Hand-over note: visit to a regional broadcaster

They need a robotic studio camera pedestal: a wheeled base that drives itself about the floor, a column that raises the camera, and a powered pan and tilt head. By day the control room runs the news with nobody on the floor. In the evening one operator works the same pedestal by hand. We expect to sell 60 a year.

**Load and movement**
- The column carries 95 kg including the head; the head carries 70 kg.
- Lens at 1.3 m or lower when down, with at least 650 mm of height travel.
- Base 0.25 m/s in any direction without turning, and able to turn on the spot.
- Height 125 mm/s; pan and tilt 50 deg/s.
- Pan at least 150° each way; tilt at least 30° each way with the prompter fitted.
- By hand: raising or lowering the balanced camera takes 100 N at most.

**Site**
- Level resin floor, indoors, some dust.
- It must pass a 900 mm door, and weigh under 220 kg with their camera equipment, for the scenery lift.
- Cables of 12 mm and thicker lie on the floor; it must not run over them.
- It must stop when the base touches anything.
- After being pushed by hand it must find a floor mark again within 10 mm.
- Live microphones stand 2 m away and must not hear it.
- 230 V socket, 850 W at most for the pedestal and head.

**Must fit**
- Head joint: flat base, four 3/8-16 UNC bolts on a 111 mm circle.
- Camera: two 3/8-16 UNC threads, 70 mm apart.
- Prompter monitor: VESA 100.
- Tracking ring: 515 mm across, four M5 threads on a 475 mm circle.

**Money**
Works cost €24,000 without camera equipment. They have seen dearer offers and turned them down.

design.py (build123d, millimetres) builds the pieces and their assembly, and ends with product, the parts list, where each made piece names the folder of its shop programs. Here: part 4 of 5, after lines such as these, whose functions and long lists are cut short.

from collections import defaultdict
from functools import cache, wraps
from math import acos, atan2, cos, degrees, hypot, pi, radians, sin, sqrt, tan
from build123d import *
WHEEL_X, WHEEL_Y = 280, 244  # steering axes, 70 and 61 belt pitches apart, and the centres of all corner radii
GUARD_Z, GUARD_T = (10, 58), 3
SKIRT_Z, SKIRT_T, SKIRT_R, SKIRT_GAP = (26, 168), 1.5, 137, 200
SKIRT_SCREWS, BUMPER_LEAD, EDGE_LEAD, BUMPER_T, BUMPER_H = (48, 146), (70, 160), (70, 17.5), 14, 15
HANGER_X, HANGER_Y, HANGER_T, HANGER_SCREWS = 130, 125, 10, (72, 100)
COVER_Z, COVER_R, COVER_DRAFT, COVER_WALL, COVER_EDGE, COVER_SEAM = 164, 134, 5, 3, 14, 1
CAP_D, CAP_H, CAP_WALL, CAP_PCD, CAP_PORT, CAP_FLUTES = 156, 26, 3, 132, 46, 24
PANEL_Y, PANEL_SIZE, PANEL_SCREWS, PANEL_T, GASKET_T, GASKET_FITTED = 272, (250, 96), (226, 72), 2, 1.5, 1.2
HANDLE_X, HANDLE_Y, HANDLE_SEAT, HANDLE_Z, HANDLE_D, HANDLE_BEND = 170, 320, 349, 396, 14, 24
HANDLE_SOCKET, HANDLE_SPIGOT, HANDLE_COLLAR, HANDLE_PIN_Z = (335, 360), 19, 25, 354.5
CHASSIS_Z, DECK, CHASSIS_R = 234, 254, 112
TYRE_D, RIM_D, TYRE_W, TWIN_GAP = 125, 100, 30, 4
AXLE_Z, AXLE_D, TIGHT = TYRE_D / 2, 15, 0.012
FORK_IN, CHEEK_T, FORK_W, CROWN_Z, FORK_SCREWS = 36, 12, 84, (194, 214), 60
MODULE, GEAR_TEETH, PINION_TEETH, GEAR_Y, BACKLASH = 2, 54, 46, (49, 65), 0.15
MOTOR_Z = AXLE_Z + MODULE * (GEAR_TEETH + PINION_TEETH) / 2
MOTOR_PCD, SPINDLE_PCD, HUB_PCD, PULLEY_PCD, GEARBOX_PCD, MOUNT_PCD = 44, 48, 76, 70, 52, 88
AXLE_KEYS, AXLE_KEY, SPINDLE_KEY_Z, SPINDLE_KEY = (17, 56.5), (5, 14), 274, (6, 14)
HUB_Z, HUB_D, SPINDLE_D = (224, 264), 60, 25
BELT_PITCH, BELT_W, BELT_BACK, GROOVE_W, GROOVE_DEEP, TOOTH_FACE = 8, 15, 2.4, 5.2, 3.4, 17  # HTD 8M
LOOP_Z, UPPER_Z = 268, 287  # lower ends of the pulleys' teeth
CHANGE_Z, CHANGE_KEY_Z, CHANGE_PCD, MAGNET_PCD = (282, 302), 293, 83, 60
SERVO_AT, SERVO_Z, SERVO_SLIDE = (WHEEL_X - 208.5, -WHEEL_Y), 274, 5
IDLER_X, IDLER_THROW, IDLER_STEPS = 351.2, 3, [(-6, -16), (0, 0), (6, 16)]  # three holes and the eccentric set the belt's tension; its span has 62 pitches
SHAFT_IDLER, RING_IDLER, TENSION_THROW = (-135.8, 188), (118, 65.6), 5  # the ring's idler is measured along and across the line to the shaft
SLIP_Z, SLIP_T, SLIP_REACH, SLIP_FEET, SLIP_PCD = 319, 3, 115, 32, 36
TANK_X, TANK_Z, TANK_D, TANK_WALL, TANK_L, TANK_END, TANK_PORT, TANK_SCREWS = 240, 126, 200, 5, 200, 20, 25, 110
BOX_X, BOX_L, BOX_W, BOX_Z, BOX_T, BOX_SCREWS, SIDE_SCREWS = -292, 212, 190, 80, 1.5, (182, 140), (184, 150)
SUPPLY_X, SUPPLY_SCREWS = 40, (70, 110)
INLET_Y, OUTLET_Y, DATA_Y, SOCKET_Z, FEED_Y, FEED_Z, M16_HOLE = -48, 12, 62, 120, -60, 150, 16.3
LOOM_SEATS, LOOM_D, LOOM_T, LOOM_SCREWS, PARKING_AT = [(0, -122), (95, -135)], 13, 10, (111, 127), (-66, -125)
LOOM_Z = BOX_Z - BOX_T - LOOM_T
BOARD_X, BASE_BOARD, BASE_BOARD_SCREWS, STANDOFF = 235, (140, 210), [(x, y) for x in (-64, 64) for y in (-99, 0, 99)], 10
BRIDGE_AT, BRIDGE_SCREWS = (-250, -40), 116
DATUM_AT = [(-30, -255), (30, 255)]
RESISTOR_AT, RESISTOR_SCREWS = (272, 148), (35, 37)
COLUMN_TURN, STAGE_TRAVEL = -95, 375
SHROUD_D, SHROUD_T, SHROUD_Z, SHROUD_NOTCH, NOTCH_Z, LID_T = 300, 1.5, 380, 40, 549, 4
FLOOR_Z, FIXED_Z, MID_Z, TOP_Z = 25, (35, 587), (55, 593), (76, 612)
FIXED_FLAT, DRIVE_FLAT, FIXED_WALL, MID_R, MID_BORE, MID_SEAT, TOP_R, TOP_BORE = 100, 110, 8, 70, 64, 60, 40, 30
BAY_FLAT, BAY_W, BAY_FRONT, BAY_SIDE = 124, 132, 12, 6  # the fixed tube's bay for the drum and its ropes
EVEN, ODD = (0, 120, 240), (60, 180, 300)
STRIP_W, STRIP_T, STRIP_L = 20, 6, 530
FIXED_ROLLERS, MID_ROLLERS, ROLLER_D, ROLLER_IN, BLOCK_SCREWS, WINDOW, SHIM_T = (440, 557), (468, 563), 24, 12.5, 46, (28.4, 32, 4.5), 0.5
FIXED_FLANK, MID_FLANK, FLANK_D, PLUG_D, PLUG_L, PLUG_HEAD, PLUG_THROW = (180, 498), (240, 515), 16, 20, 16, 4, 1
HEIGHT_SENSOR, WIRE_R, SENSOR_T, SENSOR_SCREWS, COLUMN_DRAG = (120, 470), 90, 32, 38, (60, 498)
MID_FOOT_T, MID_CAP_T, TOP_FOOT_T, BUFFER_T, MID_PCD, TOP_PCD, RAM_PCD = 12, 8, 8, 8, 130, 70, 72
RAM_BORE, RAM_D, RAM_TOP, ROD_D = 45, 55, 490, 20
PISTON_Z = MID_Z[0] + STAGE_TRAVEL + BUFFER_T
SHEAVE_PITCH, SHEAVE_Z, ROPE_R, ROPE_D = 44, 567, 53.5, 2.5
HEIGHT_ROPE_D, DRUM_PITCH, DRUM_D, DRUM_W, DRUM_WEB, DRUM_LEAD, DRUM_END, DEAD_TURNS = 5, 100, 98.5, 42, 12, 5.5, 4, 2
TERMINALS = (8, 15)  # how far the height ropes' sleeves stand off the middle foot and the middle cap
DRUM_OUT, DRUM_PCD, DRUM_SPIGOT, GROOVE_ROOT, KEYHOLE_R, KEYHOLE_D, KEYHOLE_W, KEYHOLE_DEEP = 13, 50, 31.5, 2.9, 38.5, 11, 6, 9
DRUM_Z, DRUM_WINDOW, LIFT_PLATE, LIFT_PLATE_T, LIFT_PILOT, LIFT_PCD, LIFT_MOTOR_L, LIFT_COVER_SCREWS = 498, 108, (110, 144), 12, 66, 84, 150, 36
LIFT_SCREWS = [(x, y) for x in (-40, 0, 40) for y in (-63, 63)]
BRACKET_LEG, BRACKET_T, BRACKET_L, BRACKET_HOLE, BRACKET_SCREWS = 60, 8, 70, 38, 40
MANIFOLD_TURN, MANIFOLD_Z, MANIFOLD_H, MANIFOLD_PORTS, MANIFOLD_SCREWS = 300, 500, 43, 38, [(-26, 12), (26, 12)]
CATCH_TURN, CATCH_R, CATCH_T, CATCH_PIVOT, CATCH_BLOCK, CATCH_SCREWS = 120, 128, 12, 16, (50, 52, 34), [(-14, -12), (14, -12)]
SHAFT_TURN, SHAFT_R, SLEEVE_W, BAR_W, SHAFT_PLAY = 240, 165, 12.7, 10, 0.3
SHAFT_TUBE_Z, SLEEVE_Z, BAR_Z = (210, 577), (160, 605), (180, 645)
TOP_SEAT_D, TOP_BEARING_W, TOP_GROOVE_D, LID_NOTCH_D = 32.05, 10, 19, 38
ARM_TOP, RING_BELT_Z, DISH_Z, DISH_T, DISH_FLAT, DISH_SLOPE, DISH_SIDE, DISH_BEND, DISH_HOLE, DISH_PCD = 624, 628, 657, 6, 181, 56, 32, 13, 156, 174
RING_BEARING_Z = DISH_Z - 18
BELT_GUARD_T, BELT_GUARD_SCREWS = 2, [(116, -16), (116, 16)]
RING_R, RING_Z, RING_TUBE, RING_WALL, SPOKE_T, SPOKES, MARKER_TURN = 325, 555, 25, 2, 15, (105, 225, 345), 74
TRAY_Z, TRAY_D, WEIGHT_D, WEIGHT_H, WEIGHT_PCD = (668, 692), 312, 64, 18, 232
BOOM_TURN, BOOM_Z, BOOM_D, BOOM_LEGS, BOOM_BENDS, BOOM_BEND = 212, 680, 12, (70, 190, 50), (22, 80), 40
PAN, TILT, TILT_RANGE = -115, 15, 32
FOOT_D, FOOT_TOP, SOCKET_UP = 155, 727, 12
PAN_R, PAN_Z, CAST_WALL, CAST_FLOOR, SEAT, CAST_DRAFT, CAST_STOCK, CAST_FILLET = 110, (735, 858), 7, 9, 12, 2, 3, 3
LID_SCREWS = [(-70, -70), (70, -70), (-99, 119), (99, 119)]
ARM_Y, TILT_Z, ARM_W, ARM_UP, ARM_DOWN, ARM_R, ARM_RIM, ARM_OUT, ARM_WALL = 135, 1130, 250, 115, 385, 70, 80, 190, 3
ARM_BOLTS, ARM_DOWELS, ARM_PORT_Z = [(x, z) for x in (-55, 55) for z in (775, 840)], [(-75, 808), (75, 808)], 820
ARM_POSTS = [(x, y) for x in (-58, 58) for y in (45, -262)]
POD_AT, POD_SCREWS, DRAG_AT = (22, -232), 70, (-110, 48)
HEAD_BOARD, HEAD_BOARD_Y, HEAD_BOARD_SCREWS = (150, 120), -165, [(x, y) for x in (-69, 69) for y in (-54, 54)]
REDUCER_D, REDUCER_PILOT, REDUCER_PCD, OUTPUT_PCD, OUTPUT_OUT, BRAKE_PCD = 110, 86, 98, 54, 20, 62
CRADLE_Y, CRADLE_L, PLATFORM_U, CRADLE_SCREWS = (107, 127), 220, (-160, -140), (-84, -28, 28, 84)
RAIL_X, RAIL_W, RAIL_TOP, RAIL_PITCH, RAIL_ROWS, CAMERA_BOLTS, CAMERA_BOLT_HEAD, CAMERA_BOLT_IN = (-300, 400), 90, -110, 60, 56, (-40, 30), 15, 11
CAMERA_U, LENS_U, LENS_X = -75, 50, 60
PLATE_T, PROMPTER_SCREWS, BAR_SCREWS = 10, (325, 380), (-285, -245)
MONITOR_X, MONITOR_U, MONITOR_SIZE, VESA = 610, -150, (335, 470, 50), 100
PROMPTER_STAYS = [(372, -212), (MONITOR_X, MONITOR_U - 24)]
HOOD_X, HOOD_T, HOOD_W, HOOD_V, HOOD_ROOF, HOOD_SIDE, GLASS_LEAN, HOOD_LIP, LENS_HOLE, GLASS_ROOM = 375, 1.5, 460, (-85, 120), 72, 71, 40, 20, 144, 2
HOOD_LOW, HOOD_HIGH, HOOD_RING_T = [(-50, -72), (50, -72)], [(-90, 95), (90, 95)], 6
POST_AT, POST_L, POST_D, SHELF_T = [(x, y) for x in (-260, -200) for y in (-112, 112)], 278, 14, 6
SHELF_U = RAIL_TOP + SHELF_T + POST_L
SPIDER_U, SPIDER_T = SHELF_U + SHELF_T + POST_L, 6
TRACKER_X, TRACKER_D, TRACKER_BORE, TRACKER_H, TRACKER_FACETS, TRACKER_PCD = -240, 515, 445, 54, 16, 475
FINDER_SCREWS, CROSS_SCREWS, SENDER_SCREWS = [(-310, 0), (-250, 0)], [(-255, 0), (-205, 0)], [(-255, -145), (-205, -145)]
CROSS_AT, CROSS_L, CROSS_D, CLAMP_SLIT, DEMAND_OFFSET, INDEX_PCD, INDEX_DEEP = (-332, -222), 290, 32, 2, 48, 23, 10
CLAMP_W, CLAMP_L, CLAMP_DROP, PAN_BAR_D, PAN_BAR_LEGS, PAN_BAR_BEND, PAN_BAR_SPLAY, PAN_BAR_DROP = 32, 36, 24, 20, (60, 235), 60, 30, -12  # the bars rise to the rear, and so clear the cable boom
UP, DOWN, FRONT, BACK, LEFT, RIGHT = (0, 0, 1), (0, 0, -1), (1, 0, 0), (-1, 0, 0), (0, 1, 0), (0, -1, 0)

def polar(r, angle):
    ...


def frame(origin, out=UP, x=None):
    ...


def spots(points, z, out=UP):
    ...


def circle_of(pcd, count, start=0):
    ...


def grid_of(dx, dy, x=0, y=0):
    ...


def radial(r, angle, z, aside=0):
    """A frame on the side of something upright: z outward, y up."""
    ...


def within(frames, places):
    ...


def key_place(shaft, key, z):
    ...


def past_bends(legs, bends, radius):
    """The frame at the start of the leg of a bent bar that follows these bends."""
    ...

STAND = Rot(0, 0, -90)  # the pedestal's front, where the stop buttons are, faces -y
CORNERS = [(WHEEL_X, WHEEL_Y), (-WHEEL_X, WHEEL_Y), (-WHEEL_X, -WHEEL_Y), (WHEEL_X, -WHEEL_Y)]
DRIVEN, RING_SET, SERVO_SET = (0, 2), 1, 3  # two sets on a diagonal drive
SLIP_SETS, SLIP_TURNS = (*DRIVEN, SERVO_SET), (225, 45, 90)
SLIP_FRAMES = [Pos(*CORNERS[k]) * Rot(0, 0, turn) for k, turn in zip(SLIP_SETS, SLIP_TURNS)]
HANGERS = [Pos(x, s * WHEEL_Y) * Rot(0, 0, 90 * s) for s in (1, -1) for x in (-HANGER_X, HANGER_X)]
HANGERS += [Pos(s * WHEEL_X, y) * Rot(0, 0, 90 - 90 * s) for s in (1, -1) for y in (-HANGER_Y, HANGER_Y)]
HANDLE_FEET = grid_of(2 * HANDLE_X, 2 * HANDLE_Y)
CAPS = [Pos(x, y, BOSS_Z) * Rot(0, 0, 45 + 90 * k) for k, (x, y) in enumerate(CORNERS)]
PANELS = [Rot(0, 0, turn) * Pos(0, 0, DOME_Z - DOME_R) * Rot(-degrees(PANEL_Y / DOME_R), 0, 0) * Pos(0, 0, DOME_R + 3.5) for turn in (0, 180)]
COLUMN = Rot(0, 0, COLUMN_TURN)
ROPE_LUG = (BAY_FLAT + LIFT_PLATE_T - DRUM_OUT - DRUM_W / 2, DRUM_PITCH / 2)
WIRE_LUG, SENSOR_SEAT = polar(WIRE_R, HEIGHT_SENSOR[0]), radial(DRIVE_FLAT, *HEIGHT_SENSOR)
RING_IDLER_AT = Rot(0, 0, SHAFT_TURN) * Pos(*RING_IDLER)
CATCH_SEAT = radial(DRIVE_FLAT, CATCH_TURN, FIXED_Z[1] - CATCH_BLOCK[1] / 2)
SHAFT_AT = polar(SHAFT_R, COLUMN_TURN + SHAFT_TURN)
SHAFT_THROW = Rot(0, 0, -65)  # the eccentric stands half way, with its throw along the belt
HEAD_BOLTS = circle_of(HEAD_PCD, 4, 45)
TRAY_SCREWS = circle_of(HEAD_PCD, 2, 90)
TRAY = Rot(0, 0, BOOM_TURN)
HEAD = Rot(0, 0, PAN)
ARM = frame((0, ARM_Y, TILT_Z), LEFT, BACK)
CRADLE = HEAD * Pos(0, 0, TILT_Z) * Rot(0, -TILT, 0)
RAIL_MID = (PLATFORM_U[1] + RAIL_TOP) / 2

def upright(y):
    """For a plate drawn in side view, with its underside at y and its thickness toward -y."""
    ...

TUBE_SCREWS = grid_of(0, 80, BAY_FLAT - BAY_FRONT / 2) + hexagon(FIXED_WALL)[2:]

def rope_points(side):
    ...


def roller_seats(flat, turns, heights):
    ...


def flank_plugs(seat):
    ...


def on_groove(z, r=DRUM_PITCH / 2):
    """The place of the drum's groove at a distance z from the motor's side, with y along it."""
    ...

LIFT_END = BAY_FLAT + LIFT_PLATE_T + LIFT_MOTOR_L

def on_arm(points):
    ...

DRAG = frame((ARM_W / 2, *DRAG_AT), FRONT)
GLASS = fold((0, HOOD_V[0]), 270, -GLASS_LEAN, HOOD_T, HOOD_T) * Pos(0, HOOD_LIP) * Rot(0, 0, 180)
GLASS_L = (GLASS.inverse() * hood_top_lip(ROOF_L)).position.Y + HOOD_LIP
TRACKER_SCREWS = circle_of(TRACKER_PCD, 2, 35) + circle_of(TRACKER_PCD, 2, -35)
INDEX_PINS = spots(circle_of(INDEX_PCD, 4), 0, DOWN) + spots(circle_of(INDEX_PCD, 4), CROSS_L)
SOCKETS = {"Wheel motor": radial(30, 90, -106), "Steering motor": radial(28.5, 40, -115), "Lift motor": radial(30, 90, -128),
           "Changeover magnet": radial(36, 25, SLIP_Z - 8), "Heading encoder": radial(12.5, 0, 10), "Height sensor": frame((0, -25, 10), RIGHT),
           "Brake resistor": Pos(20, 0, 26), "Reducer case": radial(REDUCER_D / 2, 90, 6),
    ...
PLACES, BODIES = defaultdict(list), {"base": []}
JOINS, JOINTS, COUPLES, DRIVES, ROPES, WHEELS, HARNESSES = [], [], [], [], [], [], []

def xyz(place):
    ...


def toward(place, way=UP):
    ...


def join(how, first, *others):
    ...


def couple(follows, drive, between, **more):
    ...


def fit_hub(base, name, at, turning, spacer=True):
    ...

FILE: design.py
def fit_wheel_set(base, k):
    """A fork with twin wheels: one is keyed to the axle, and the other runs free so that steering doesn't scrub."""
    n, driven, corner = k + 1, k in DRIVEN, Pos(*CORNERS[k])
    fork, live, free = f"fork {n}", f"axle {n}", f"free wheel {n}"
    rings = fit_hub(base, f"hub {n}", CORNERS[k], fork)
    along = lambda y, z=AXLE_Z: frame((0, y, z), LEFT, UP)
    b = base.aside(f"wheel set {n}", corner, fork)
    axle = b.put("Axle", along(0), body=live)
    b.put("Axle key", along(0) * key_place(AXLE_D, AXLE_KEY, AXLE_KEYS[0]), body=live)
    w = b.aside(f"keyed wheel {n}", along(TWIN_GAP / 2), live)
    wheel, tyre = w.put("Keyed wheel"), w.put("Tyre")
    join("press", wheel, axle)
    join("glue", wheel, tyre)
    b.take(w)
    w = b.aside(f"twin wheel {n}", along(-TWIN_GAP / 2 - TYRE_W), free)
    wheel, twin = w.put("Free wheel"), w.put("Tyre")
    join("glue", wheel, twin)
    for z, way in ((0, DOWN), (TYRE_W - 9, UP)):
        inner, outer = w.bearing("6002", Pos(0, 0, z), live, free, way)
        join("press", inner, axle)
        join("press", outer, wheel)
    b.take(w, DOWN)
    crown = b.aside(f"crown {n}")
    crown.put("Fork crown", Pos(0, 0, CROWN_Z[0]))
    spindle = crown.put("Clutch spindle" if driven else "Spindle")
    crown.screws("Cap M6x20", spots(circle_of(SPINDLE_PCD, 4, 45), CROWN_Z[0] + 7.5, DOWN))
    join("press", spindle, *rings)
    for s in (1, -1):
        side = frame((0, s * FORK_IN, 0), (0, s, 0), (-s, 0, 0))
        b.put("Axle spacer", side * Pos(0, AXLE_Z, TWIN_GAP / 2 + TYRE_W - FORK_IN), body=live)
        inner, outer = b.bearing("6002", side * Pos(0, AXLE_Z), live, fork)
        join("press", inner, axle)
        join("press", outer, b.put("Motor cheek" if driven and s > 0 else "Open cheek", side))
        if s > 0:
            b.take(crown)
        b.screws("Cap M6x16", within([side], spots(grid_of(FORK_SCREWS, 0, 0, sum(CROWN_Z) / 2), CHEEK_T - 6)))
    rolling = f"drive {n}" if driven else f"wheel {n}"
    b.joint("steer" if k == SERVO_SET else f"steer {n}", "base", fork, Pos(0, 0, sum(HUB_Z) / 2))
    b.joint(rolling, fork, live, along(0))
    b.joint(f"twin {n}", live, free, along(-TWIN_GAP / 2 - TYRE_W / 2))
    WHEELS.append([rolling, tyre])
    if driven:
        rotor, gap = f"pinion {n}", 180 / PINION_TEETH
        motor, shaft = b.unit([("Wheel motor", fork), ("Wheel motor shaft", rotor, gap)], along(FORK_IN, MOTOR_Z), DOWN, 130)
        b.screws("Cap M5x16", within([along(FORK_IN, MOTOR_Z)], spots(circle_of(MOTOR_PCD, 4, 45), CHEEK_T - 6)))
        b.put("Axle spacer", along(FORK_IN + 9), body=live)
        b.put("Axle key", along(0) * key_place(AXLE_D, AXLE_KEY, AXLE_KEYS[1]), travel=20, body=live)
        gear = b.put("Axle gear", along(GEAR_Y[0]), body=live)
        b.put("Large washer M6", along(GEAR_Y[1]), body=live)
        b.screws("Button M6x14", [along(GEAR_Y[1] + 1.6)], live)
        pinion = b.put("Drive pinion", along(GEAR_Y[0], MOTOR_Z) * Rot(0, 0, gap), body=rotor)
        join("press", gear, axle)
        join("glue", pinion, shaft)  # keyed, with retaining compound
        b.joint(rotor, fork, rotor, along(FORK_IN, MOTOR_Z))
        couple(rotor, rolling, (pinion, gear), ratio=-GEAR_TEETH / PINION_TEETH)
        # The brakes hold through the clutches, which stay fed in an emergency stop; at manual, or without mains, the base rolls free
        DRIVES.append({"joint": rolling, "by": [motor, shaft], "rated": 11, "peak": 22, "speed": 275, "brake": True})
    base.take(b, DOWN, 90)
    if driven:
        return fit_changeover(base, n, corner, fork)
    base.put("Pulley shim", corner * Pos(0, 0, HUB_Z[1]), body=fork)
    base.put("Spindle key", corner * key_place(SPINDLE_D, SPINDLE_KEY, SPINDLE_KEY_Z), travel=20, body=fork)
    pulley = base.put("Loop pulley", corner * Pos(0, 0, LOOP_Z), body=fork)
    base.put("Spindle nut", corner * Pos(0, 0, LOOP_Z + TOOTH_FACE), body=fork)
    return pulley


def fit_changeover(base, n, corner, fork):
    """Crab or steer. A spring locks a driven fork to its pulley; the magnet frees it from the belt and locks it to the chassis, square to its diagonal.

    The ring or the servo then steers the other two forks alone, and with those square to their diagonal the base turns on the spot.
    """
    b = base.aside(f"clutch pulley {n}", corner, fork)
    pulley = b.put("Clutch pulley", Pos(0, 0, LOOP_Z))
    join("press", pulley, b.bearing("6005", Pos(0, 0, CHANGE_Z[0] - 12), fork, fork)[1])
    base.put("Clutch spacer", corner, body=fork)
    base.take(b, UP, 60)
    base.put("Spindle key", corner * key_place(SPINDLE_D, SPINDLE_KEY, CHANGE_KEY_Z), travel=20, body=fork)
    base.unit([("Changeover ring", fork), ("Changeover hub", fork), ("Changeover magnet", "base", SLIP_TURNS[n // 2])], corner)
    base.screws("Cap M5x12", within([corner], spots(circle_of(CHANGE_PCD, 4, 45), LOOP_Z + TOOTH_FACE + 3)), fork)
    base.put("Spindle nut", corner * Pos(0, 0, CHANGE_Z[1]), body=fork)
    return pulley


def fit_tensioner(bench, name, at, belt_z, size, body):
    """A bearing on an eccentric, which is turned against the back of a belt and clamped by its screw."""
    b, idler = bench.aside(name.lower() + " tensioner", at, body), name.lower() + " idler"
    post = b.put(name + " eccentric")
    inner, outer = b.bearing("6204", Pos(0, 0, belt_z + 1), body, idler)
    join("press", post, inner)
    bench.take(b, UP, 60)
    bench.screws(size, [at * Pos(TENSION_THROW, 0, belt_z + 16)], body)
    b.joint(idler, body, idler, Pos(0, 0, belt_z + 8))
    return idler, outer


def fit_steering(base):
    """One belt keeps the four forks parallel; the servo turns one fork and the ring's shaft another, each through 4:1."""
    post = base.put("Idler eccentric", Pos(IDLER_X, 0))
    base.screws("Cap M8x45", spots([(IDLER_X, IDLER_THROW)], LOOP_Z + 16))
    inner, idler = base.bearing("6204", Pos(IDLER_X, 0, LOOP_Z + 1), "base", "belt idler")
    join("press", post, inner)
    base.joint("belt idler", "base", "belt idler", Pos(IDLER_X, 0, LOOP_Z + 8))
    loop = base.wound("Loop belt", Pos(0, 0, LOOP_Z + 0.5))
    for follower, wheel in [(f"steer {k + 1}", LOOP_PULLEYS[k]) for k in range(3)] + [("belt idler", idler)]:
        couple(follower, "steer", (wheel, LOOP_PULLEYS[SERVO_SET]), belt=loop)
    large = {}
    for k in (RING_SET, SERVO_SET):
        at = Pos(*CORNERS[k], UPPER_Z)
        large[k] = base.put("Large pulley", at, body=f"fork {k + 1}")
        base.screws("Cap M6x20", within([at], spots(circle_of(PULLEY_PCD, 4, 45), 6)), f"fork {k + 1}")
    b = base.aside("steering servo", Pos(*SERVO_AT))
    b.put("Servo mount")
    motor, shaft = b.unit([("Steering motor", "base"), ("Steering motor shaft", "servo pulley")], Pos(0, 0, SERVO_Z), DOWN)
    b.screws("Button M5x16", spots(circle_of(GEARBOX_PCD, 4, 45), SERVO_Z + 6))
    pulley = b.put("Servo pulley", Pos(0, 0, UPPER_Z), body="servo pulley")
    join("glue", pulley, shaft)  # keyed, with retaining compound
    join("press", pulley, b.put("Pulley flange", Pos(0, 0, UPPER_Z), body="servo pulley"))
    b.joint("servo pulley", "base", "servo pulley", Pos(0, 0, SERVO_Z))
    base.take(b, UP, 200)
    base.screws("Cap M6x20", within([Pos(*SERVO_AT)], spots(circle_of(MOUNT_PCD, 4, 45), DECK + 6)))
    couple("servo pulley", "steer", (pulley, large[SERVO_SET]), belt=base.wound("Servo belt", Pos(0, 0, UPPER_Z + 0.5)))
    DRIVES.append({"joint": "steer", "by": [motor, shaft], "rated": 32, "peak": 64, "speed": 90})
    rings = fit_hub(base, "shaft hub", SHAFT_AT, "shaft tube", spacer=False)
    at = COLUMN * Rot(0, 0, SHAFT_TURN) * Pos(SHAFT_R, 0)
    tube = base.put("Shaft tube", at, body="shaft tube")
    join("glue", tube, *rings)  # retaining compound
    b = base.aside("flanged pulley", at * Pos(0, 0, UPPER_Z), "shaft tube")
    pulley = b.put("Shaft pulley")
    join("press", pulley, b.put("Pulley flange"))
    base.take(b, UP, 330)
    join("press", tube, base.put("Drive bush", at * Pos(0, 0, SHAFT_TUBE_Z[1]), body="shaft tube"))
    base.screws("Set M6x12", within([at], [radial(SPINDLE_D / 2 - 0.03 + 12, a, UPPER_Z - 10) for a in (0, 90)]), "shaft tube")
    base.joint("shaft tube", "base", "shaft tube", at * Pos(0, 0, sum(HUB_Z) / 2))
    shaft_belt = base.wound("Shaft belt", Pos(0, 0, UPPER_Z + 0.5))
    couple("shaft tube", f"steer {RING_SET + 1}", (pulley, large[RING_SET]), belt=shaft_belt)
    idler, outer = fit_tensioner(base, "Shaft belt", Pos(*SHAFT_IDLER) * SHAFT_THROW, UPPER_Z, "Cap M6x65", "base")
    couple(idler, "shaft tube", (outer, pulley), belt=shaft_belt, crossed=True)
    for k, at in zip(SLIP_SETS, SLIP_FRAMES):
        feet, driven = grid_of(0, SLIP_FEET, SLIP_REACH), k in DRIVEN
        base.many("Slip ring standoff", within([at], spots(feet, DECK)))
        b = base.aside(f"spindle top {k + 1}", at * Pos(0, 0, SLIP_Z))
        b.put("Slip ring arm")
        parts = ("Slip ring stator", "Slip ring rotor") if driven else ("Heading encoder", "Heading encoder shaft")
        _, rotor = b.unit(list(zip(parts, ("base", f"fork {k + 1}"))), Pos(), DOWN)
        b.screws("Button M3x6", spots(circle_of(SLIP_PCD, 2, 90), SLIP_T))
        coupling = b.put("Slip ring sleeve" if driven else "Encoder coupling", way=DOWN, travel=20, body=f"fork {k + 1}")
        join("glue" if driven else "clamp", coupling, rotor)
        join("glue", coupling, next(copy for copy in BODIES[f"fork {k + 1}"] if "spindle-" in copy.lower()))
        base.take(b)
        base.screws("Cap M8x16", within([at], spots(feet, SLIP_Z + SLIP_T)))
        if driven:
            base.screws("Button M5x12", within([at], spots(circle_of(MAGNET_PCD, 4, 45), SLIP_Z + SLIP_T)))


TANK_ELBOWS = [frame((TANK_X, s * (TANK_L / 2 + TANK_END), TANK_Z - TANK_PORT), (0, s, 0), BACK) for s in (1, -1)]
RAM_ELBOW = frame((0, 0, FLOOR_Z), DOWN, (*polar(1, 80), 0))
LIFT_SEAT, LIFT_INWARD = COLUMN * radial(BAY_FLAT, 0, DRUM_Z), frame((0, 0, LIFT_PLATE_T), DOWN, FRONT)
MANIFOLD = COLUMN * radial(FIXED_FLAT, MANIFOLD_TURN, MANIFOLD_Z)
BOX_REAR = BOX_X - BOX_L / 2
INLET, OUTLET, DATA = (frame((BOX_REAR, y, SOCKET_Z), BACK, RIGHT) for y in (INLET_Y, OUTLET_Y, DATA_Y))
FEED = frame((BOX_REAR, FEED_Y, FEED_Z), BACK, RIGHT)
CLAMP_SET, CAP_CLAMP = 2, Pos(CAP_PORT, 0, CAP_H) * Rot(0, 0, 20)
LOOM = Pos(BOX_REAR, 0, LOOM_Z) * Rot(0, 0, -90)
LOOM_CLAMPS = [Pos(BOX_REAR + y, -x, LOOM_Z + LOOM_T) for x, y in LOOM_SEATS]
EARTH = frame((BOX_X + BOX_L / 2, 70, BOX_Z + 2 * BOX_T + 90), BACK)
EARTH_WASHERS, EARTH_RINGS = (BOX_T, 6.2, 11.9), {"inlet": (5.2, 0), "supply": (9.9, 35), "outlet": (10.9, -35)}


def fit_tank(base):
    b = base.aside("tank", Pos(TANK_X, 0, TANK_Z))
    shell = b.put("Tank shell", frame((0, -TANK_L / 2, 0), LEFT))
    join("weld", shell, *[b.put("Tank end", frame((0, s * TANK_L / 2, 0), (0, s, 0), (-s, 0, 0))) for s in (1, -1)])  # TIG, proof-tested at 27 bar
    b.many("Hose elbow", within([Pos(-TANK_X, 0, -TANK_Z)], TANK_ELBOWS))
    base.take(b, DOWN, 200)
    base.screws("Cap M6x30", spots(grid_of(TANK_SCREWS, TANK_L + TANK_END, TANK_X), DECK))

def fit_electrics(base):
    b = base.aside("power box")
    box = b.put("Power box", Pos(BOX_X, 0, BOX_Z))
    join("press", box, *b.many("Clinch nut", spots(grid_of(*BOX_SCREWS, BOX_X), CHASSIS_Z - BOX_T, DOWN)))
    join("press", box, *b.many("Clinch nut", spots(grid_of(*SIDE_SCREWS, BOX_X), BOX_Z + BOX_T)))
    b.put("Earth stud", EARTH * Rot(180, 0, 0))
    for z in EARTH_WASHERS:  # the first nut locks the screw to the bare wall, the second holds the incoming earth alone, the third the other two
        b.put("Earth washer", EARTH * Pos(0, 0, z), travel=22)
        b.put("Earth nut", EARTH * Pos(0, 0, z + 0.5), travel=22)
    b.put("Power supply", Pos(BOX_X + SUPPLY_X, 0, BOX_Z + BOX_T), RIGHT, 190)
    b.screws("Button M4x8", spots(grid_of(*SUPPLY_SCREWS, BOX_X + SUPPLY_X), BOX_Z, DOWN))
    join("snap", box, b.put("Mains inlet", INLET), b.put("Auxiliary outlet", OUTLET))
    b.put("Data socket", DATA)
    b.put("Panel nut M22", DATA * frame((0, 0, -BOX_T), DOWN), travel=40)
    b.put("Head socket", FEED)
    b.put("Panel nut M16", FEED * frame((0, 0, -BOX_T), DOWN), travel=40)
    wire_mains(b)
    base.take(b, DOWN, 200)
    base.screws("Cap M5x25", spots(grid_of(*BOX_SCREWS, BOX_X), DECK))
    board = Pos(BOARD_X, 0, DECK)
    base.many("Board standoff", within([board], spots(BASE_BOARD_SCREWS, 0)))
    base.put("Base board", board * Pos(0, 0, STANDOFF))
    base.screws("Button M3x6", within([board], spots(BASE_BOARD_SCREWS, STANDOFF + 1.6)))
    base.put("Brake resistor", Pos(*RESISTOR_AT, DECK))  # the chassis is its heat sink
    base.screws("Button M4x10", spots(grid_of(*RESISTOR_SCREWS, *RESISTOR_AT), DECK + 3))
    base.put("Network bridge", Pos(*BRIDGE_AT, DECK))
    base.screws("Button M4x10", spots(grid_of(0, BRIDGE_SCREWS, *BRIDGE_AT), DECK + 2))
    base.many("Datum sensor", spots(DATUM_AT, DECK), travel=70)


def fit_sheave(bench, seat, name):
    """A rope sheave on a shoulder screw; seat lies on the inside of a tube and points inward."""
    b = bench.aside(name + " on its screw", seat)
    sheave = b.put("Sheave", Pos(0, 0, 2), body=name)
    _, outer = b.bearing("608", Pos(0, 0, 3), bench.body, name)
    join("press", sheave, outer)
    b.put("Shoulder screw")
    b.put("Sheave spacer", way=DOWN)
    bench.take(b, UP, 40)
    b.joint(name, bench.body, name, Pos(0, 0, 6.5))
    COUPLES.append({"follows": name, "drive": "lift", "ratio": -degrees(2 / SHEAVE_PITCH), "cable": True})


def fit_rollers(bench, seats, body, slide, strips):
    for k, seat in enumerate(within(seats, [Pos(0, 0, SHIM_T)])):
        bench.put("Roller shim", seats[k], travel=20, body=body)
        name = f"roller {len(PLACES['Roller block']) + 1}"
        b, axis = bench.aside(name + " in its block", seat, body), frame((0, 0, -ROLLER_IN), FRONT)
        block = b.put("Roller block")
        inner, outer = b.step([b.copy("Roller inner", axis), b.copy("Roller outer", axis, name)], Pos(), DOWN, 40)
        join("press", b.put("Roller pin", axis * Pos(0, 0, -14)), block, inner)
        bench.take(b, UP, 40)
        bench.screws("Button M6x14", within([seat], spots(grid_of(0, BLOCK_SCREWS), 6)), body)
        b.joint(name, body, name, axis)
        couple(name, slide, (outer, strips[k // 2]), friction=True)


def fit_flank_rollers(bench, seat, body, slide, strip):
    """Two rollers on the edges of one strip key a stage against turning: the pan's 62 N m are 1.4 kN on the top stage's."""
    for at in flank_plugs(seat):
        name = f"flank roller {len(PLACES['Flank eccentric']) + 1}"
        b, axis = bench.aside(name + " on its eccentric", at, body), frame((0, PLUG_THROW, -PLUG_L), DOWN)
        b.put("Flank eccentric")
        _, ring = b.unit([("Follower stud", body), ("Follower ring", name)], axis, travel=20)
        bench.take(b, UP, 35)
        b.joint(name, body, name, axis * Pos(0, 0, 6))
        couple(name, slide, (ring, strip), friction=True)
    bench.put("Large washer M6", seat * Pos(0, 0, PLUG_HEAD), travel=20, body=body)
    bench.screws("Button M6x14", [seat * Pos(0, 0, PLUG_HEAD + 1.6)], body)


def fit_strips(bench, tube, r, turns, z):
    strips = bench.many("Bearing strip", [Rot(0, 0, a) * Pos(r + STRIP_T / 2, 0, z) for a in turns], FRONT)
    join("glue", tube, *strips)  # bonded in their slots, and standing on the stage's foot
    return strips


def rope(points, d=ROPE_D):
    ROPES.append({"d": d, "finish": "steel", "through": [[body, xyz(STAND * at), toward(STAND * at, way)] for body, at, way in points]})


def fit_terminal(bench, name, nut_name, face, t, stands):
    """A rope's stud goes through a plate of thickness t, and is set and locked by a nut on each side."""
    b = bench.aside(f"{name.lower()} {len(PLACES[name]) + 1} and nut", face)
    b.put(name, Pos(0, 0, stands))
    b.put(nut_name, way=DOWN, travel=40)
    bench.take(b, UP, 40)
    bench.put(nut_name, face * frame((0, 0, -t), DOWN), travel=30)


def fit_column(base):
    """The ram lifts the middle stage; three ropes over its sheaves lift the top stage twice as far."""
    mid, top, half = "middle stage", "top stage", SHEAVE_PITCH / 2
    c = base.aside("column", COLUMN)
    barrel = c.put("Ram barrel", body=mid)
    join("weld", barrel, c.put("Ram cap", Pos(0, 0, RAM_TOP), body=mid), c.put("Ram flange", Pos(0, 0, MID_Z[0]), DOWN, body=mid))  # TIG
    b = c.aside("piston and rod")
    join("press", b.put("Piston", Pos(0, 0, PISTON_Z)), b.put("Piston seal", Pos(0, 0, PISTON_Z + 17)))
    b.put("Ram rod", way=DOWN)
    c.take(b, DOWN, 430)
    foot_z = MID_Z[0] - MID_FOOT_T
    b = c.aside("foot and buffers", body=mid)
    foot = b.put("Middle foot", Pos(0, 0, foot_z))
    join("glue", foot, b.put("Buffer", Pos(0, 0, MID_Z[0])), b.put("Buffer", Pos(0, 0, foot_z - BUFFER_T), DOWN))
    fit_terminal(b, "Height terminal", "Nut M8", Pos(*ROPE_LUG, MID_Z[0]), MID_FOOT_T, TERMINALS[0])
    b.put("Wire stud", Pos(*WIRE_LUG, MID_Z[0]))
    c.take(b, DOWN)
    c.screws("Cap M5x18", spots(circle_of(RAM_PCD, 4, 45), foot_z, DOWN), mid)
    b = c.aside("top tube and strips", body=top)
    top_strips = fit_strips(b, b.put("Top tube"), TOP_R, EVEN, TOP_Z[0])
    b.put("Top foot", Pos(0, 0, TOP_Z[0] - TOP_FOOT_T), DOWN)
    b.screws("Sunk M5x20", spots(circle_of(TOP_PCD, 3), TOP_Z[0] - TOP_FOOT_T, DOWN))
    b.many("Rope terminal", spots(rope_points(1), TOP_Z[0]))
    c.take(b, UP, 460)
    b = c.aside("middle tube and sheaves", body=mid)
    tube = b.put("Middle tube")
    for k, a in enumerate(ODD):
        fit_sheave(b, radial(MID_SEAT, a, SHEAVE_Z) * Rot(0, 180, 0), f"sheave {k + 1}")
        on = lambda z, aside: COLUMN * radial(ROPE_R, a, z, aside)
        rope([("base", on(FIXED_Z[0] + 16, -half), LEFT), (mid, on(SHEAVE_Z, -half), LEFT), (f"sheave {k + 1}", on(SHEAVE_Z + half, 0), FRONT),
              (mid, on(SHEAVE_Z, half), RIGHT), (top, on(TOP_Z[0] + 4, half), RIGHT)])
    mid_strips = fit_strips(b, tube, MID_R, ODD, MID_Z[0])
    c.take(b, UP, 580)
    c.screws("Cap M5x20", spots(circle_of(MID_PCD, 3, 60), foot_z, DOWN), mid)
    fit_rollers(c, roller_seats(MID_R, EVEN, MID_ROLLERS), mid, "upper lift", top_strips)
    fit_flank_rollers(c, radial(MID_R, *MID_FLANK), mid, "upper lift", top_strips[EVEN.index(MID_FLANK[0])])
    c.put("Fixed tube", way=DOWN, travel=600)
    b = c.aside("floor and terminals")
    b.put("Column floor", Pos(0, 0, FLOOR_Z))
    for at in spots(rope_points(-1), FIXED_Z[0]):  # 5 mm each way set the top stage's height and share its load
        fit_terminal(b, "Rope adjuster", "Nut M5", at, FIXED_Z[0] - FLOOR_Z, 12)
    c.take(b, DOWN)
    c.screws("Cap M6x25", spots(TUBE_SCREWS, FLOOR_Z, DOWN))
    c.put("Hose elbow", COLUMN.inverse() * RAM_ELBOW)
    fit_rollers(c, roller_seats(FIXED_FLAT, ODD, FIXED_ROLLERS), "base", "lift", mid_strips)
    fit_flank_rollers(c, radial(FIXED_FLAT, *FIXED_FLANK), "base", "lift", mid_strips[ODD.index(FIXED_FLANK[0])])
    for a in ODD:
        c.put("Column bracket", Rot(0, 0, a) * Pos(FIXED_FLAT, 0, DECK) * upright(0), FRONT)
        c.screws("Cap M8x16", [radial(FIXED_FLAT + BRACKET_T, a, DECK + BRACKET_HOLE, x) for x, _ in grid_of(BRACKET_SCREWS, 0)])
    base.take(c, UP, 600)
    base.screws("Cap M8x25", within([COLUMN * Rot(0, 0, a) for a in ODD], spots(grid_of(0, BRACKET_SCREWS, FIXED_FLAT + BRACKET_HOLE), DECK + BRACKET_T)))
    base.joint("lift", "base", mid, Pos(0, 0, FIXED_ROLLERS[1]), "slide", range=[0, STAGE_TRAVEL])
    base.joint("upper lift", mid, top, Pos(0, 0, MID_ROLLERS[1]), "slide", range=[0, STAGE_TRAVEL])
    COUPLES.append({"follows": "upper lift", "drive": "lift", "ratio": 1, "cable": True})
    base.put("Catch block", COLUMN * CATCH_SEAT)
    base.screws("Cap M8x30", within([COLUMN * CATCH_SEAT], spots(CATCH_SCREWS, CATCH_BLOCK[2] - 12)))
    base.put("Height sensor", COLUMN * SENSOR_SEAT, travel=40)
    base.screws("Cap M4x40", within([COLUMN * SENSOR_SEAT], spots(grid_of(SENSOR_SCREWS, 0), SENSOR_T)))
    rope([(body, COLUMN * Pos(*WIRE_LUG, z), UP) for body, z in ((mid, MID_Z[0] + 4), ("base", HEIGHT_SENSOR[1] - 7))], 0.8)
    b = base.aside("manifold", MANIFOLD)
    b.put("Gas manifold")
    b.put("Hose elbow", frame((34, 0, 22), FRONT, RIGHT), travel=30)
    b.put("Relief valve", frame((-34, 0, 22), BACK), travel=30)
    base.take(b)
    base.screws("Cap M5x30", within([MANIFOLD], spots(MANIFOLD_SCREWS, MANIFOLD_H - 21)))


def fit_height_drive(base):
    """Two ropes share the groove of one drum: the lower pulls the middle stage up by its foot, the upper pulls it down by its cap."""
    b, drum = base.aside("height drive", LIFT_SEAT), LIFT_INWARD * Pos(0, 0, DRUM_OUT)
    b.put("Lift plate")
    motor, shaft = b.unit([("Lift motor", "base"), ("Lift motor shaft", "lift drum")], LIFT_INWARD, DOWN)
    b.screws("Sunk M6x25", spots(circle_of(LIFT_PCD, 6), 0, DOWN))
    b.put("Lift drum", drum, body="lift drum")
    b.screws("Cap M6x25", within([drum], spots(circle_of(DRUM_PCD, 6, 30), DRUM_WEB)), "lift drum")
    b.joint("lift drum", "base", "lift drum")
    base.take(b, UP, 60)
    base.screws("Button M8x25", within([LIFT_SEAT], spots(LIFT_SCREWS, LIFT_PLATE_T)))
    leaves = DRUM_END + DEAD_TURNS * DRUM_LEAD
    for z, way, start, end in ((MID_Z[0] + TERMINALS[0] + 4, -1, leaves, DRUM_END), (MID_Z[1] - TERMINALS[1] - 4, 1, leaves + DRUM_LEAD, DRUM_W - DRUM_END)):
        wraps = [("lift drum" if k else "base", LIFT_SEAT * drum * on_groove(start + (end - start) * k / 12), (0, way, 0)) for k in range(13)]
        rope([("middle stage", COLUMN * Pos(*ROPE_LUG, z), (0, 0, -way))] + wraps, HEIGHT_ROPE_D)
    COUPLES.append({"follows": "lift drum", "drive": "lift", "ratio": degrees(2 / DRUM_PITCH), "cable": True})
    # Rated at the middle stage: 95 N m at the drum, of the gearmotor's 102; a rope breaks at 5.6 times the peak.
    # The gas, which is not listed as a spring, carries the load: 17.5 bar give 2780 N, and 95 kg need 2420 N
    # A straight ram on a 5.7 litre tank leaves 5 % of the load at the ends of the stroke, which the drag screw holds in manual use
    DRIVES.append({"joint": "lift", "by": [motor, shaft], "rated": 1900, "peak": 3000, "speed": 75, "brake": True})


def fit_covers(base):
    base.put("Power box lid", Pos(BOX_X, 0, BOX_Z - BOX_T), DOWN, 190)
    b = base.aside("loom clamps")
    b.put("Loom bracket", LOOM)
    parking = LOOM * Pos(*PARKING_AT, LOOM_T + 16)
    stud = b.put("Parking screw", parking)
    b.put("Nut M12", LOOM * frame((*PARKING_AT, 0), DOWN))  # locks it when raised
    join("press", stud, b.put("Parking pad", parking * Pos(0, 0, -75), DOWN, 20))
    b.many("Cable clamp", LOOM_CLAMPS)
    b.many("Panel nut M16", within(LOOM_CLAMPS, [frame((0, 0, -LOOM_T), DOWN)]))
    base.take(b, DOWN)
    base.screws("Button M5x16", spots(grid_of(*SIDE_SCREWS, BOX_X), LOOM_Z, DOWN))
    base.many("Handle post", spots(HANDLE_FEET, 0))
    base.screws("Cap M8x35", spots(HANDLE_FEET, CHASSIS_Z, DOWN))
    base.many("Skirt hanger", within(HANGERS, [upright(HANGER_T / 2)]), RIGHT, 200)
    base.screws("Cap M5x30", within(HANGERS, spots([(x, 0) for x in HANGER_SCREWS], DECK)))
    base.screws("Cap M5x20", [frame((-WHEEL_X - r, s * (HANGER_Y + HANGER_T / 2), LOOM_Z + LOOM_T / 2), (0, s, 0)) for s in (1, -1) for r in LOOM_SCREWS])
    skirts = base.many("Skirt", [frame((0, s * (WHEEL_Y + SKIRT_R), sum(SKIRT_Z) / 2), (0, -s, 0), FRONT) for s in (1, -1)], DOWN, 400)
    base.screws("Button M5x12", within(HANGERS, [radial(SKIRT_R, 0, SKIRT_SCREWS[1])]))
    guards = base.many("Cable guard", [frame((0, s * (WHEEL_Y + SKIRT_R + GUARD_T), sum(GUARD_Z) / 2), (0, -s, 0), (s, 0, 0)) for s in (1, -1)], DOWN, 400)
    base.screws("Button M5x12", within(HANGERS, [radial(SKIRT_R + GUARD_T, 0, SKIRT_SCREWS[0])]))
    join("glue", base.wound("Bumper", Pos(0, 0, SKIRT_Z[1] - BUMPER_H)), *skirts)  # laid on from the roll; it has no reset button of its own
    join("glue", base.wound("Guard edge", Pos(0, 0, GUARD_Z[0])), *guards)
    b = base.aside("top cover")
    for name, way in (("Front cover", 1), ("Rear cover", -1)):
        nuts = [at for at in within(PANELS, spots(grid_of(*PANEL_SCREWS), -COVER_WALL, DOWN)) if at.position.X * way > 0]
        join("glue", b.put(name, way=(way, 0, 0)), *b.many("Anchor nut", nuts))
    for at in PANELS:
        b.put("Panel gasket", at)
        b.put("Access panel", at * Pos(0, 0, GASKET_FITTED))
        b.screws("Button M4x12", within([at], spots(grid_of(*PANEL_SCREWS), GASKET_FITTED + PANEL_T)))
    fit_caps(b)
    wire_cover(b)
    base.take(b, UP, 480)
    base.many("Handle collar", spots(HANDLE_FEET, 0))
    base.many("Lifting handle", [frame((-HANDLE_X, s * HANDLE_Y, HANDLE_SOCKET[0]), LEFT, UP) for s in (1, -1)], FRONT)
    base.screws("Button M5x25", [Pos(x, y) * radial(HANDLE_COLLAR / 2, 90 if y > 0 else -90, HANDLE_PIN_Z) for x, y in HANDLE_FEET])


def fit_caps(cover):
    for k, at in enumerate(CAPS):
        b, front = cover.aside(f"corner cap {k + 1}", at), CORNERS[k][0] > 0
        b.put("Clamp cap" if k == CLAMP_SET else "Corner cap")
        if front:
            b.put("Stop collar", Pos(0, 0, CAP_H))
            b.put("Stop button", Pos(0, 0, CAP_H + 6))
        else:
            b.put("Mode knob", Pos(0, 0, CAP_H))
        if k == CLAMP_SET:
            b.put("Cable clamp", CAP_CLAMP)
            b.put("Panel nut M16", frame((CAP_PORT, 0, CAP_H - CAP_WALL), DOWN))
        b.put("Panel nut M22", frame((0, 0, CAP_H - CAP_WALL), DOWN))
        cover.take(b)
        cover.many("Tapping screw", within([at], spots(circle_of(CAP_PCD, 3, 60), -COVER_WALL, DOWN)))


def fit_column_top(base):
    mid, top, shaft = "middle stage", "top stage", COLUMN * Rot(0, 0, SHAFT_TURN) * Pos(SHAFT_R, 0)
    b = base.aside("shroud", COLUMN)
    join("weld", b.put("Column shroud"), b.put("Shroud lid", Pos(0, 0, FIXED_Z[1])))  # TIG, dressed
    base.take(b, UP, 260)
    base.screws("Sunk M5x12", within([COLUMN], spots(TUBE_SCREWS[::2], FIXED_Z[1] + LID_T)))
    post = COLUMN * Rot(0, 0, CATCH_TURN) * Pos(CATCH_R, 0)
    pivot = post * Pos(0, 0, ARM_TOP + 0.5)
    base.put("Catch post", post * Pos(0, 0, FIXED_Z[1] + LID_T))
    spring, catch = base.put("Catch spring", post * Pos(0, 0, ARM_TOP)), base.put("Column catch", pivot, body="catch")
    base.put("Large washer M8", pivot * Pos(0, 0, CATCH_T + 0.05))
    base.screws("Cap M8x16", [pivot * Pos(0, 0, CATCH_T + 2.05)])
    base.joint("catch", "base", "catch", pivot, holds_by=[spring, catch])
    for name, at in zip(("Pressure gauge", "Charging valve"), spots(grid_of(MANIFOLD_PORTS, 0), MANIFOLD_H)):
        base.put(name, MANIFOLD * at)
    base.put("Column drag screw", COLUMN * radial(MID_R + STRIP_T + 76, *COLUMN_DRAG))  # its tip rubs on a strip, and so keeps a height that is set by hand
    base.put("Lift cover", COLUMN * radial(0, 0, DRUM_Z), travel=190)
    base.screws("Button M4x10", within([COLUMN * radial(LIFT_END + 3, 0, DRUM_Z)], spots(grid_of(LIFT_COVER_SCREWS, LIFT_COVER_SCREWS), 0)))

    b = base.aside("middle cap and sleeve", body="shaft sleeve")
    b.put("Middle cap", COLUMN * Pos(0, 0, MID_Z[1]), body=mid)
    cap = b.aside("middle cap", COLUMN, mid)
    cap.steps = b.steps
    fit_terminal(cap, "Height terminal", "Nut M8", frame((*ROPE_LUG, MID_Z[1]), DOWN), MID_CAP_T, TERMINALS[1])  # its nuts tension both height ropes
    bush = b.put("Sleeve bush", shaft * Pos(0, 0, MID_Z[1] + MID_CAP_T))
    b.put("Sleeve circlip", shaft * Pos(0, 0, MID_Z[1] - 1.55), DOWN)
    join("glue", bush, b.put("Shaft sleeve", shaft, DOWN))  # retaining compound on the square
    base.take(b, UP, 470)
    base.screws("Sunk M5x16", within([COLUMN], spots(circle_of(MID_PCD, 3, 60), MID_Z[1] + MID_CAP_T)), mid)
    base.joint("shaft sleeve", mid, "shaft sleeve", shaft * Pos(0, 0, MID_Z[1]))
    couple("shaft sleeve", "shaft tube", ("Shaft sleeve-1", "Drive bush-1"), ratio=1)

    b = base.aside("top plate and bar", body="shaft bar")
    plate = b.put("Top plate", COLUMN * Pos(0, 0, TOP_Z[1]), body=top)
    seat = shaft * Pos(0, 0, ARM_TOP - TOP_BEARING_W)
    inner, outer = b.bearing("3804", seat, "shaft bar", top)
    small = b.put("Top pulley", shaft * Pos(0, 0, RING_BELT_Z))
    b.put("Pulley circlip", seat * Pos(0, 0, -1.25), DOWN)
    join("glue", outer, plate)  # retaining compound
    join("press", inner, small)
    b.put("Shaft bar", shaft, DOWN)
    b.screws("Set M4x12", [shaft * radial(BAR_W / 2 + 12, 0, RING_BELT_Z + TOOTH_FACE / 2)])
    b.many("Head bolt", within([TRAY], spots(HEAD_BOLTS, TOP_Z[1], DOWN)), travel=100, body=top)  # captive; with the column raised, a spanner winds them up into the head
    base.take(b, UP, 450)
    base.screws("Cap M5x20", within([COLUMN], spots(circle_of(TOP_PCD, 6), ARM_TOP - 6)), top)
    base.put("Belt guard", COLUMN, body=top)
    base.screws("Button M4x10", within([COLUMN * Rot(0, 0, SHAFT_TURN)], spots(BELT_GUARD_SCREWS, ARM_TOP + BELT_GUARD_T)), top)
    base.joint("shaft bar", top, "shaft bar", shaft * Pos(0, 0, ARM_TOP))
    couple("shaft bar", "shaft sleeve", ("Shaft bar-1", "Shaft sleeve-1"), ratio=1)

    base.steps.append({"put": [base.copy("Ring belt", Pos(0, 0, RING_BELT_Z + 1), top)], "in_place": "wound"})
    b = base.aside("ring bearing", body="ring")
    large = b.put("Ring pulley", Pos(0, 0, RING_BELT_Z))
    inner, outer = b.bearing("61826", Pos(0, 0, RING_BEARING_Z), top, "ring")
    join("press", outer, large)
    join("press", inner, b.put("Column head", TRAY, DOWN, body=top))
    b.put("Ring spacer", body=top)
    base.take(b)
    idler, outer = fit_tensioner(base, "Ring belt", COLUMN * RING_IDLER_AT, RING_BELT_Z, "Cap M6x30", top)
    couple(idler, "shaft bar", (outer, small), belt="Ring belt-1", crossed=True)
    b = base.aside("steering ring", body="ring")
    dish = b.put("Ring dish")
    spokes = b.many("Ring spoke", [Rot(0, 0, a) * upright(SPOKE_T / 2) for a in SPOKES], LEFT)
    ring = b.put("Steering ring", Pos(0, 0, RING_Z), DOWN)
    for spoke in spokes:
        join("weld", spoke, dish, ring)  # TIG, dressed
    join("glue", ring, b.put("Ring marker", Rot(0, 0, MARKER_TURN - 5) * Pos(0, 0, RING_Z)))
    base.take(b, UP, 150)
    base.screws("Button M4x12", spots(circle_of(DISH_PCD, 6), DISH_Z + DISH_T), "ring")
    base.joint("ring", top, "ring", Pos(0, 0, RING_BELT_Z + 9))
    couple("ring", "shaft bar", (large, small), belt="Ring belt-1")

    b = base.aside("tray", TRAY, top)
    tray = b.put("Weight tray", Pos(0, 0, TRAY_Z[0]))
    boom = b.aside("boom")
    boom.put("Cable boom", BOOM)
    boom.put("Nut M12", radial(TRAY_D / 2, 0, BOOM_Z), DOWN)
    b.take(boom, FRONT)
    base.take(b)
    base.screws("Cap M6x70", within([TRAY], spots(TRAY_SCREWS, TRAY_Z[1] - 9)), top)
    for weight in base.many("Trim weight", within([TRAY], spots(circle_of(WEIGHT_PCD, 6, 30), TRAY_Z[1] + 4 - WEIGHT_H)), body=top):
        join("rests", weight, tray)


BOOM = frame((TRAY_D / 2 - 16, 0, BOOM_Z), LEFT, FRONT)
PAN_DRIVE = HEAD * Pos(0, 0, PAN_Z[0] + SEAT)
TILT_DRIVE = HEAD * ARM * Pos(0, 0, SEAT) * Rot(0, 0, 180)
FOOT_SOCKET = TRAY * radial(FOOT_D / 2, 0, TRAY_Z[1] + SOCKET_UP)


def fit_head_drive(head, axis, at, driven, turn, ratio):
    """Pan and tilt share one drive: strain wave reducer, frameless motor, brake and encoder on a hollow shaft.

    In manual use the motor follows the reducer's torque sensor, so that the pan bars feel only the drag that the knob sets.
    """
    b, spinning = head.aside(axis + " drive", at), axis + " rotor"
    case, output, generator = b.unit([("Reducer case", "head"), ("Reducer output", driven, turn), ("Wave generator", spinning)], Pos())
    shaft = b.put("Rotor shaft", body=spinning)
    stator, rotor = b.unit([("Head stator", "head"), ("Head rotor", spinning)], Pos(), travel=80)
    inner, outer = b.bearing("6805", Pos(0, 0, 49), spinning, "head")
    housing = b.put("Motor housing")
    _, hub = b.unit([("Brake magnet", "head"), ("Brake hub", spinning)], Pos())
    _, ring = b.unit([("Encoder head", "head"), ("Encoder ring", spinning)], Pos())
    b.screws("Cap M3x30", spots(circle_of(BRAKE_PCD, 3, 30), 86))
    join("press", shaft, generator, inner)
    join("press", housing, outer)
    join("glue", stator, housing)
    join("glue", shaft, rotor, hub, ring)
    head.take(b, UP, 150)
    head.screws("Cap M5x30", within([at], spots(circle_of(REDUCER_PCD, 6), 20)))
    b.joint(spinning, "head", spinning, Pos(0, 0, 50))
    couple(spinning, axis, (generator, case if axis == "pan" else output), ratio=ratio, unit=True)
    DRIVES.append({"joint": axis, "by": [stator, rotor], "rated": 45, "peak": 62, "speed": 60, "brake": True})


def fit_head(base):
    h, arm = base.aside("head", body="head"), HEAD * ARM
    housing = h.put("Pan housing", HEAD)
    join("press", housing, *h.many("Arm dowel", within([arm], spots(on_arm(ARM_DOWELS), -12))))
    h.put("Head arm", arm)
    h.screws("Cap M8x25", within([arm], spots(on_arm(ARM_BOLTS), SEAT)))
    fit_head_drive(h, "pan", PAN_DRIVE, "top stage", BOOM_TURN - PAN, 160)
    fit_head_drive(h, "tilt", TILT_DRIVE, "cradle", -TILT, -160)
    b = h.aside("foot", body="top stage")
    join("glue", b.put("Head foot", TRAY * Pos(0, 0, TRAY_Z[1])), b.put("Cable tube", Pos(0, 0, FOOT_TOP)))
    b.put("Head socket", FOOT_SOCKET)
    h.take(b, DOWN, 130)
    h.screws("Cap M6x20", within([TRAY], spots(circle_of(OUTPUT_PCD, 6, 30), FOOT_TOP - 11, DOWN)), "top stage")
    board = arm * Pos(0, HEAD_BOARD_Y, SEAT)
    h.many("Board standoff", within([board], spots(HEAD_BOARD_SCREWS, 0)))
    h.put("Head board", board * Pos(0, 0, STANDOFF))
    h.screws("Button M3x6", within([board], spots(HEAD_BOARD_SCREWS, STANDOFF + 1.6)))
    h.put("Drag knob", arm * DRAG)
    wire_head(h)
    h.many("Cover post", within([arm], spots(ARM_POSTS, SEAT)))
    h.put("Pan lid", HEAD * Pos(0, 0, PAN_Z[1]))
    h.screws("Cap M4x16", within([HEAD], spots(LID_SCREWS, PAN_Z[1] + 8)))
    b = h.aside("arm cover", arm)
    b.put("Arm cover")
    b.put("Arm grip", Pos(*POD_AT, ARM_OUT))
    b.many("Tapping screw", spots(grid_of(POD_SCREWS, 0, *POD_AT), ARM_OUT - ARM_WALL, DOWN))
    h.take(b, UP, 130)
    h.screws("Button M4x10", within([arm], spots(ARM_POSTS, ARM_OUT)))
    b, side = h.aside("cradle", CRADLE, "cradle"), upright(CRADLE_Y[1])
    b.put("Cradle platform", Pos(0, 0, PLATFORM_U[0]))
    b.put("Cradle side", side, DOWN)
    b.screws("Cap M8x30", within([side], spots([(x, sum(PLATFORM_U) / 2) for x in CRADLE_SCREWS], 9, DOWN)))
    h.take(b, RIGHT)
    h.screws("Cap M6x20", within([CRADLE * side], spots(circle_of(OUTPUT_PCD, 6, 30), 10)), "cradle")
    base.take(h)
    base.joint("pan", "top stage", "head", PAN_DRIVE, range=[-178, 178])
    # The bare cradle swings 90 degrees each way
    # This rig stands 19 N m nose-heavy; it balances with the rail 55 further back and the platform one row lower
    base.joint("tilt", "head", "cradle", CRADLE * side, range=[-TILT_RANGE - TILT, TILT_RANGE - TILT])


def fit_payload(base):
    c = base.aside("payload", CRADLE, "cradle")
    c.steps = base.steps
    sides = [(1, upright(RAIL_W / 2 + PLATE_T), DOWN), (-1, upright(-RAIL_W / 2), UP)]
    side_screws = lambda s, xs: [frame((x, s * (RAIL_W / 2 + PLATE_T), RAIL_MID), (0, s, 0)) for x in xs]
    b = c.aside("camera on its rail")
    b.put("Camera rail", frame((0, 0, RAIL_MID), FRONT, LEFT))
    b.put("Post base", Pos(0, 0, RAIL_TOP))
    b.screws("Cap M6x20", spots(CROSS_SCREWS, RAIL_TOP + SHELF_T))
    b.put("Camera riser", Pos(0, 0, RAIL_TOP))
    b.step([b.copy("Camera", Pos()), b.copy("Lens", frame((LENS_X, 0, LENS_U), FRONT, LEFT))], Pos(), UP, 100)
    b.many("Camera bolt", spots([(x, 0) for x in CAMERA_BOLTS], PLATFORM_U[1] + CAMERA_BOLT_IN, DOWN), travel=80)
    b.many("Tracker post", spots(POST_AT, RAIL_TOP + SHELF_T), travel=320)
    b.screws("Cap M8x20", spots(POST_AT, RAIL_TOP, DOWN))
    b.put("Tracking sender", Pos(0, 0, RAIL_TOP + SHELF_T), RIGHT)
    b.screws("Cap M6x16", spots(SENDER_SCREWS, RAIL_TOP, DOWN))
    c.take(b, UP, 300)
    clamps = spots(grid_of(2 * RAIL_PITCH, RAIL_ROWS), PLATFORM_U[0], DOWN)
    c.many("Washer M8", clamps)
    c.screws("Cap M8x35", within(clamps, [Pos(0, 0, 1.6)]))
    b = c.aside("viewfinder", Pos(0, 0, SHELF_U))
    b.put("Finder shelf")
    b.put("Viewfinder", Pos(0, 0, SHELF_T))
    b.screws("Cap M6x16", spots(FINDER_SCREWS, 0, DOWN))
    c.take(b)
    c.many("Tracker post", spots(POST_AT, SHELF_U + SHELF_T))
    c.put("Tracker spider", Pos(TRACKER_X, 0, SPIDER_U))
    c.many("Nut M8", spots(POST_AT, SPIDER_U + SPIDER_T))
    c.put("Tracking ring", Pos(TRACKER_X, 0, SPIDER_U + SPIDER_T))
    c.screws("Button M5x12", within([Pos(TRACKER_X, 0)], spots(TRACKER_SCREWS, SPIDER_U, DOWN)))

    for s, at, way in sides:
        c.put("Prompter arm", at, way)
        c.many("Star knob", side_screws(s, PROMPTER_SCREWS))
    for x, u in PROMPTER_STAYS:
        c.put("Prompter stay", frame((x, -RAIL_W / 2, u), LEFT, DOWN), FRONT, 50)
        c.many("Star knob", [frame((x, s * (RAIL_W / 2 + PLATE_T), u), (0, s, 0)) for s in (1, -1)])
    hood_at = frame((HOOD_X, 0, LENS_U), FRONT, LEFT)
    b = c.aside("hood", hood_at)
    hood = b.put("Prompter hood")
    b.put("Hood plate", Pos(0, 0, -HOOD_RING_T), DOWN)
    b.screws("Button M5x8", spots(HOOD_HIGH, HOOD_T))
    c.take(b)
    c.screws("Button M5x20", within([hood_at], spots(HOOD_LOW, HOOD_T)))
    edges = [Pos(), Pos(0, GLASS_L) * Rot(0, 0, 180)]
    b = c.aside("pane", hood_at * GLASS * Pos(0, 0, HOOD_T))
    glass = b.put("Prompter glass", Pos(0, 0, 1))
    channels = b.many("Glazing channel", edges, (0, -1, 0), 20)
    c.take(b, travel=20)
    for channel, clip in zip(channels, c.many("Glass clip", within([hood_at * GLASS], edges), FRONT, 560)):
        join("glue", channel, hood, glass)
        join("clamp", clip, hood, channel)
    c.put("Prompter monitor", Pos(MONITOR_X, 0, MONITOR_U), FRONT, 250)
    c.screws("Cap M4x30", spots(grid_of(VESA, VESA, MONITOR_X), MONITOR_U - 24, DOWN))

    b = c.aside("pan bar carrier")
    cross = Pos(CROSS_AT[0], -CROSS_L / 2, CROSS_AT[1]) * Rot(0, -PAN_BAR_DROP, 0) * frame((0, 0, 0), LEFT, FRONT)
    bar = b.put("Cross bar", cross)
    join("weld", bar, *[b.put("Bar bracket", at, way, 120) for _, at, way in sides])  # TIG
    join("press", bar, *b.many("Index pin", within([cross], within(INDEX_PINS, [Pos(0, 0, -INDEX_DEEP)]))))
    c.take(b, BACK)
    for s, _, _ in sides:
        c.screws("Cap M6x20", side_screws(s, BAR_SCREWS))
        pivot = Pos(CROSS_AT[0], s * (CROSS_L + CLAMP_W) / 2, CROSS_AT[1]) * Rot(0, -PAN_BAR_DROP, 0)
        clamp = c.put("Bar clamp", pivot * frame((0, 0, 0), (s, 0, 0), (0, s, 0)), FRONT)
        start = pivot * frame((CLAMP_L / 2, 0, -CLAMP_DROP), (0, 0, -s), BACK)
        tube = c.put("Pan bar", start, FRONT)
        join("clamp", clamp, tube)
        c.put("Clamp lever", pivot * frame((0, s * CLAMP_W / 2, 0), (0, s, 0), (-1, 0, 2)))
        leg = start * past_bends(PAN_BAR_LEGS, [PAN_BAR_SPLAY], PAN_BAR_BEND)
        if s < 0:
            join("clamp", c.put("Zoom demand", leg * frame((60, 0, 0), FRONT, DOWN) * Pos(-DEMAND_OFFSET, 0), travel=220), tube)
        join("press", c.put("Bar grip", leg * frame((PAN_BAR_LEGS[1], 0, 0), FRONT), travel=130), tube)


# Screws, nuts and rope terminals of the wheel sets, steering, column and head drives get thread locker; gas threads and the piston get sealant.
# ------------------------------------------------------------------ wiring and hoses; inside the covers
CAN = ("GND", "CANH", "CANL")
WHEEL_AMPS, STEER_AMPS, LIFT_AMPS, HEAD_AMPS, SUPPLY_AMPS = 2.8, 2.8, 5.6, 4.5, 20.6
COLOURS = ("red", "black", "yellow", "green", "white", "blue")
BUS_CABLE, BUS_D, MOUNT_H = "4x0.5 screened cable", 6.2, 5
CLUTCH_CABLE, CLUTCH_D, SENSOR_CABLE, SENSOR_D = "5x0.5 screened cable", 6.7, "4x0.25 screened cable", 5


class Harness:
    """Ends, holds and runs in the frame at; a run's numbers are free lengths, its tuples the points that it is led through."""

    def __init__(self, bench, name, at=Location()):
        self.bench, self.local, self.at = bench, at, bench.at * at
        self.entry = {"name": name, "ends": {}, "holds": {}, "runs": [], "wires": [], "cables": []}
        HARNESSES.append(self.entry)

    def end(self, name, on, by, socket=None, place=None, **more):
        kind, number = on.rsplit("-", 1)
        at = (place or PLACES[kind][int(number) - 1]) * (socket or SOCKETS[kind])
        self.entry["ends"][name] = {"on": on, "by": by, "at": xyz(at), "out": toward(at), "row": toward(at, FRONT), **more}
        return name

    def plug(self, board, ref, **more):
        self.entry["ends"][ref] = {"board": board + " board-1", "ref": ref, "keyed": "numbered sleeve", **more}
        return ref

    def hold(self, at, **how):
        name = f"h{len(self.entry['holds']) + 1}"
        self.entry["holds"][name] = {**how, "at": xyz(self.at * at), "along": toward(self.at * at, FRONT)}
        return name

    def tie(self, on, at, d=BUS_D):
        mount = self.bench.put("Tie mount", self.local * at, travel=15)
        join("glue", mount, on)
        BODIES[self.bench.body].remove(mount)
        next(copies for copies in BODIES.values() if on in copies).append(mount)
        return self.hold(at * Pos(0, 0, MOUNT_H + d / 2), tie=mount)

    def deck(self, x, y, heading, d=BUS_D):
        return self.tie("Chassis-1", Pos(x, y, DECK) * Rot(0, 0, heading), d)

    def run(self, *via, **more):
        self.entry["runs"].append({"via": [xyz(self.at * Pos(v)) if isinstance(v, tuple) else v for v in via], **more})
        self.entry["after"] = self.bench.steps[-1]["put"][-1]
        return via[0], via[-1]

    def cable(self, ends, kind, d, nets=(), amps=0.1):
        cores = [[net, str(k + 1), str(k + 1), COLOURS[k], amps if k < 2 else 0.1] for k, net in enumerate(nets)]
        self.entry["cables"].append({"kind": kind, "d": d, "from": ends[0], "to": ends[1], **({"cores": cores} if nets else {"amps": amps})})

    def wires(self, ends, size, nets, amps=0.1, pins=(1, 1), colours=COLOURS):
        self.entry["wires"] += [[net, f"{ends[0]}.{pins[0] + k}", f"{ends[1]}.{pins[1] + k}", f"{size} {colours[k]}", amps] for k, net in enumerate(nets)]
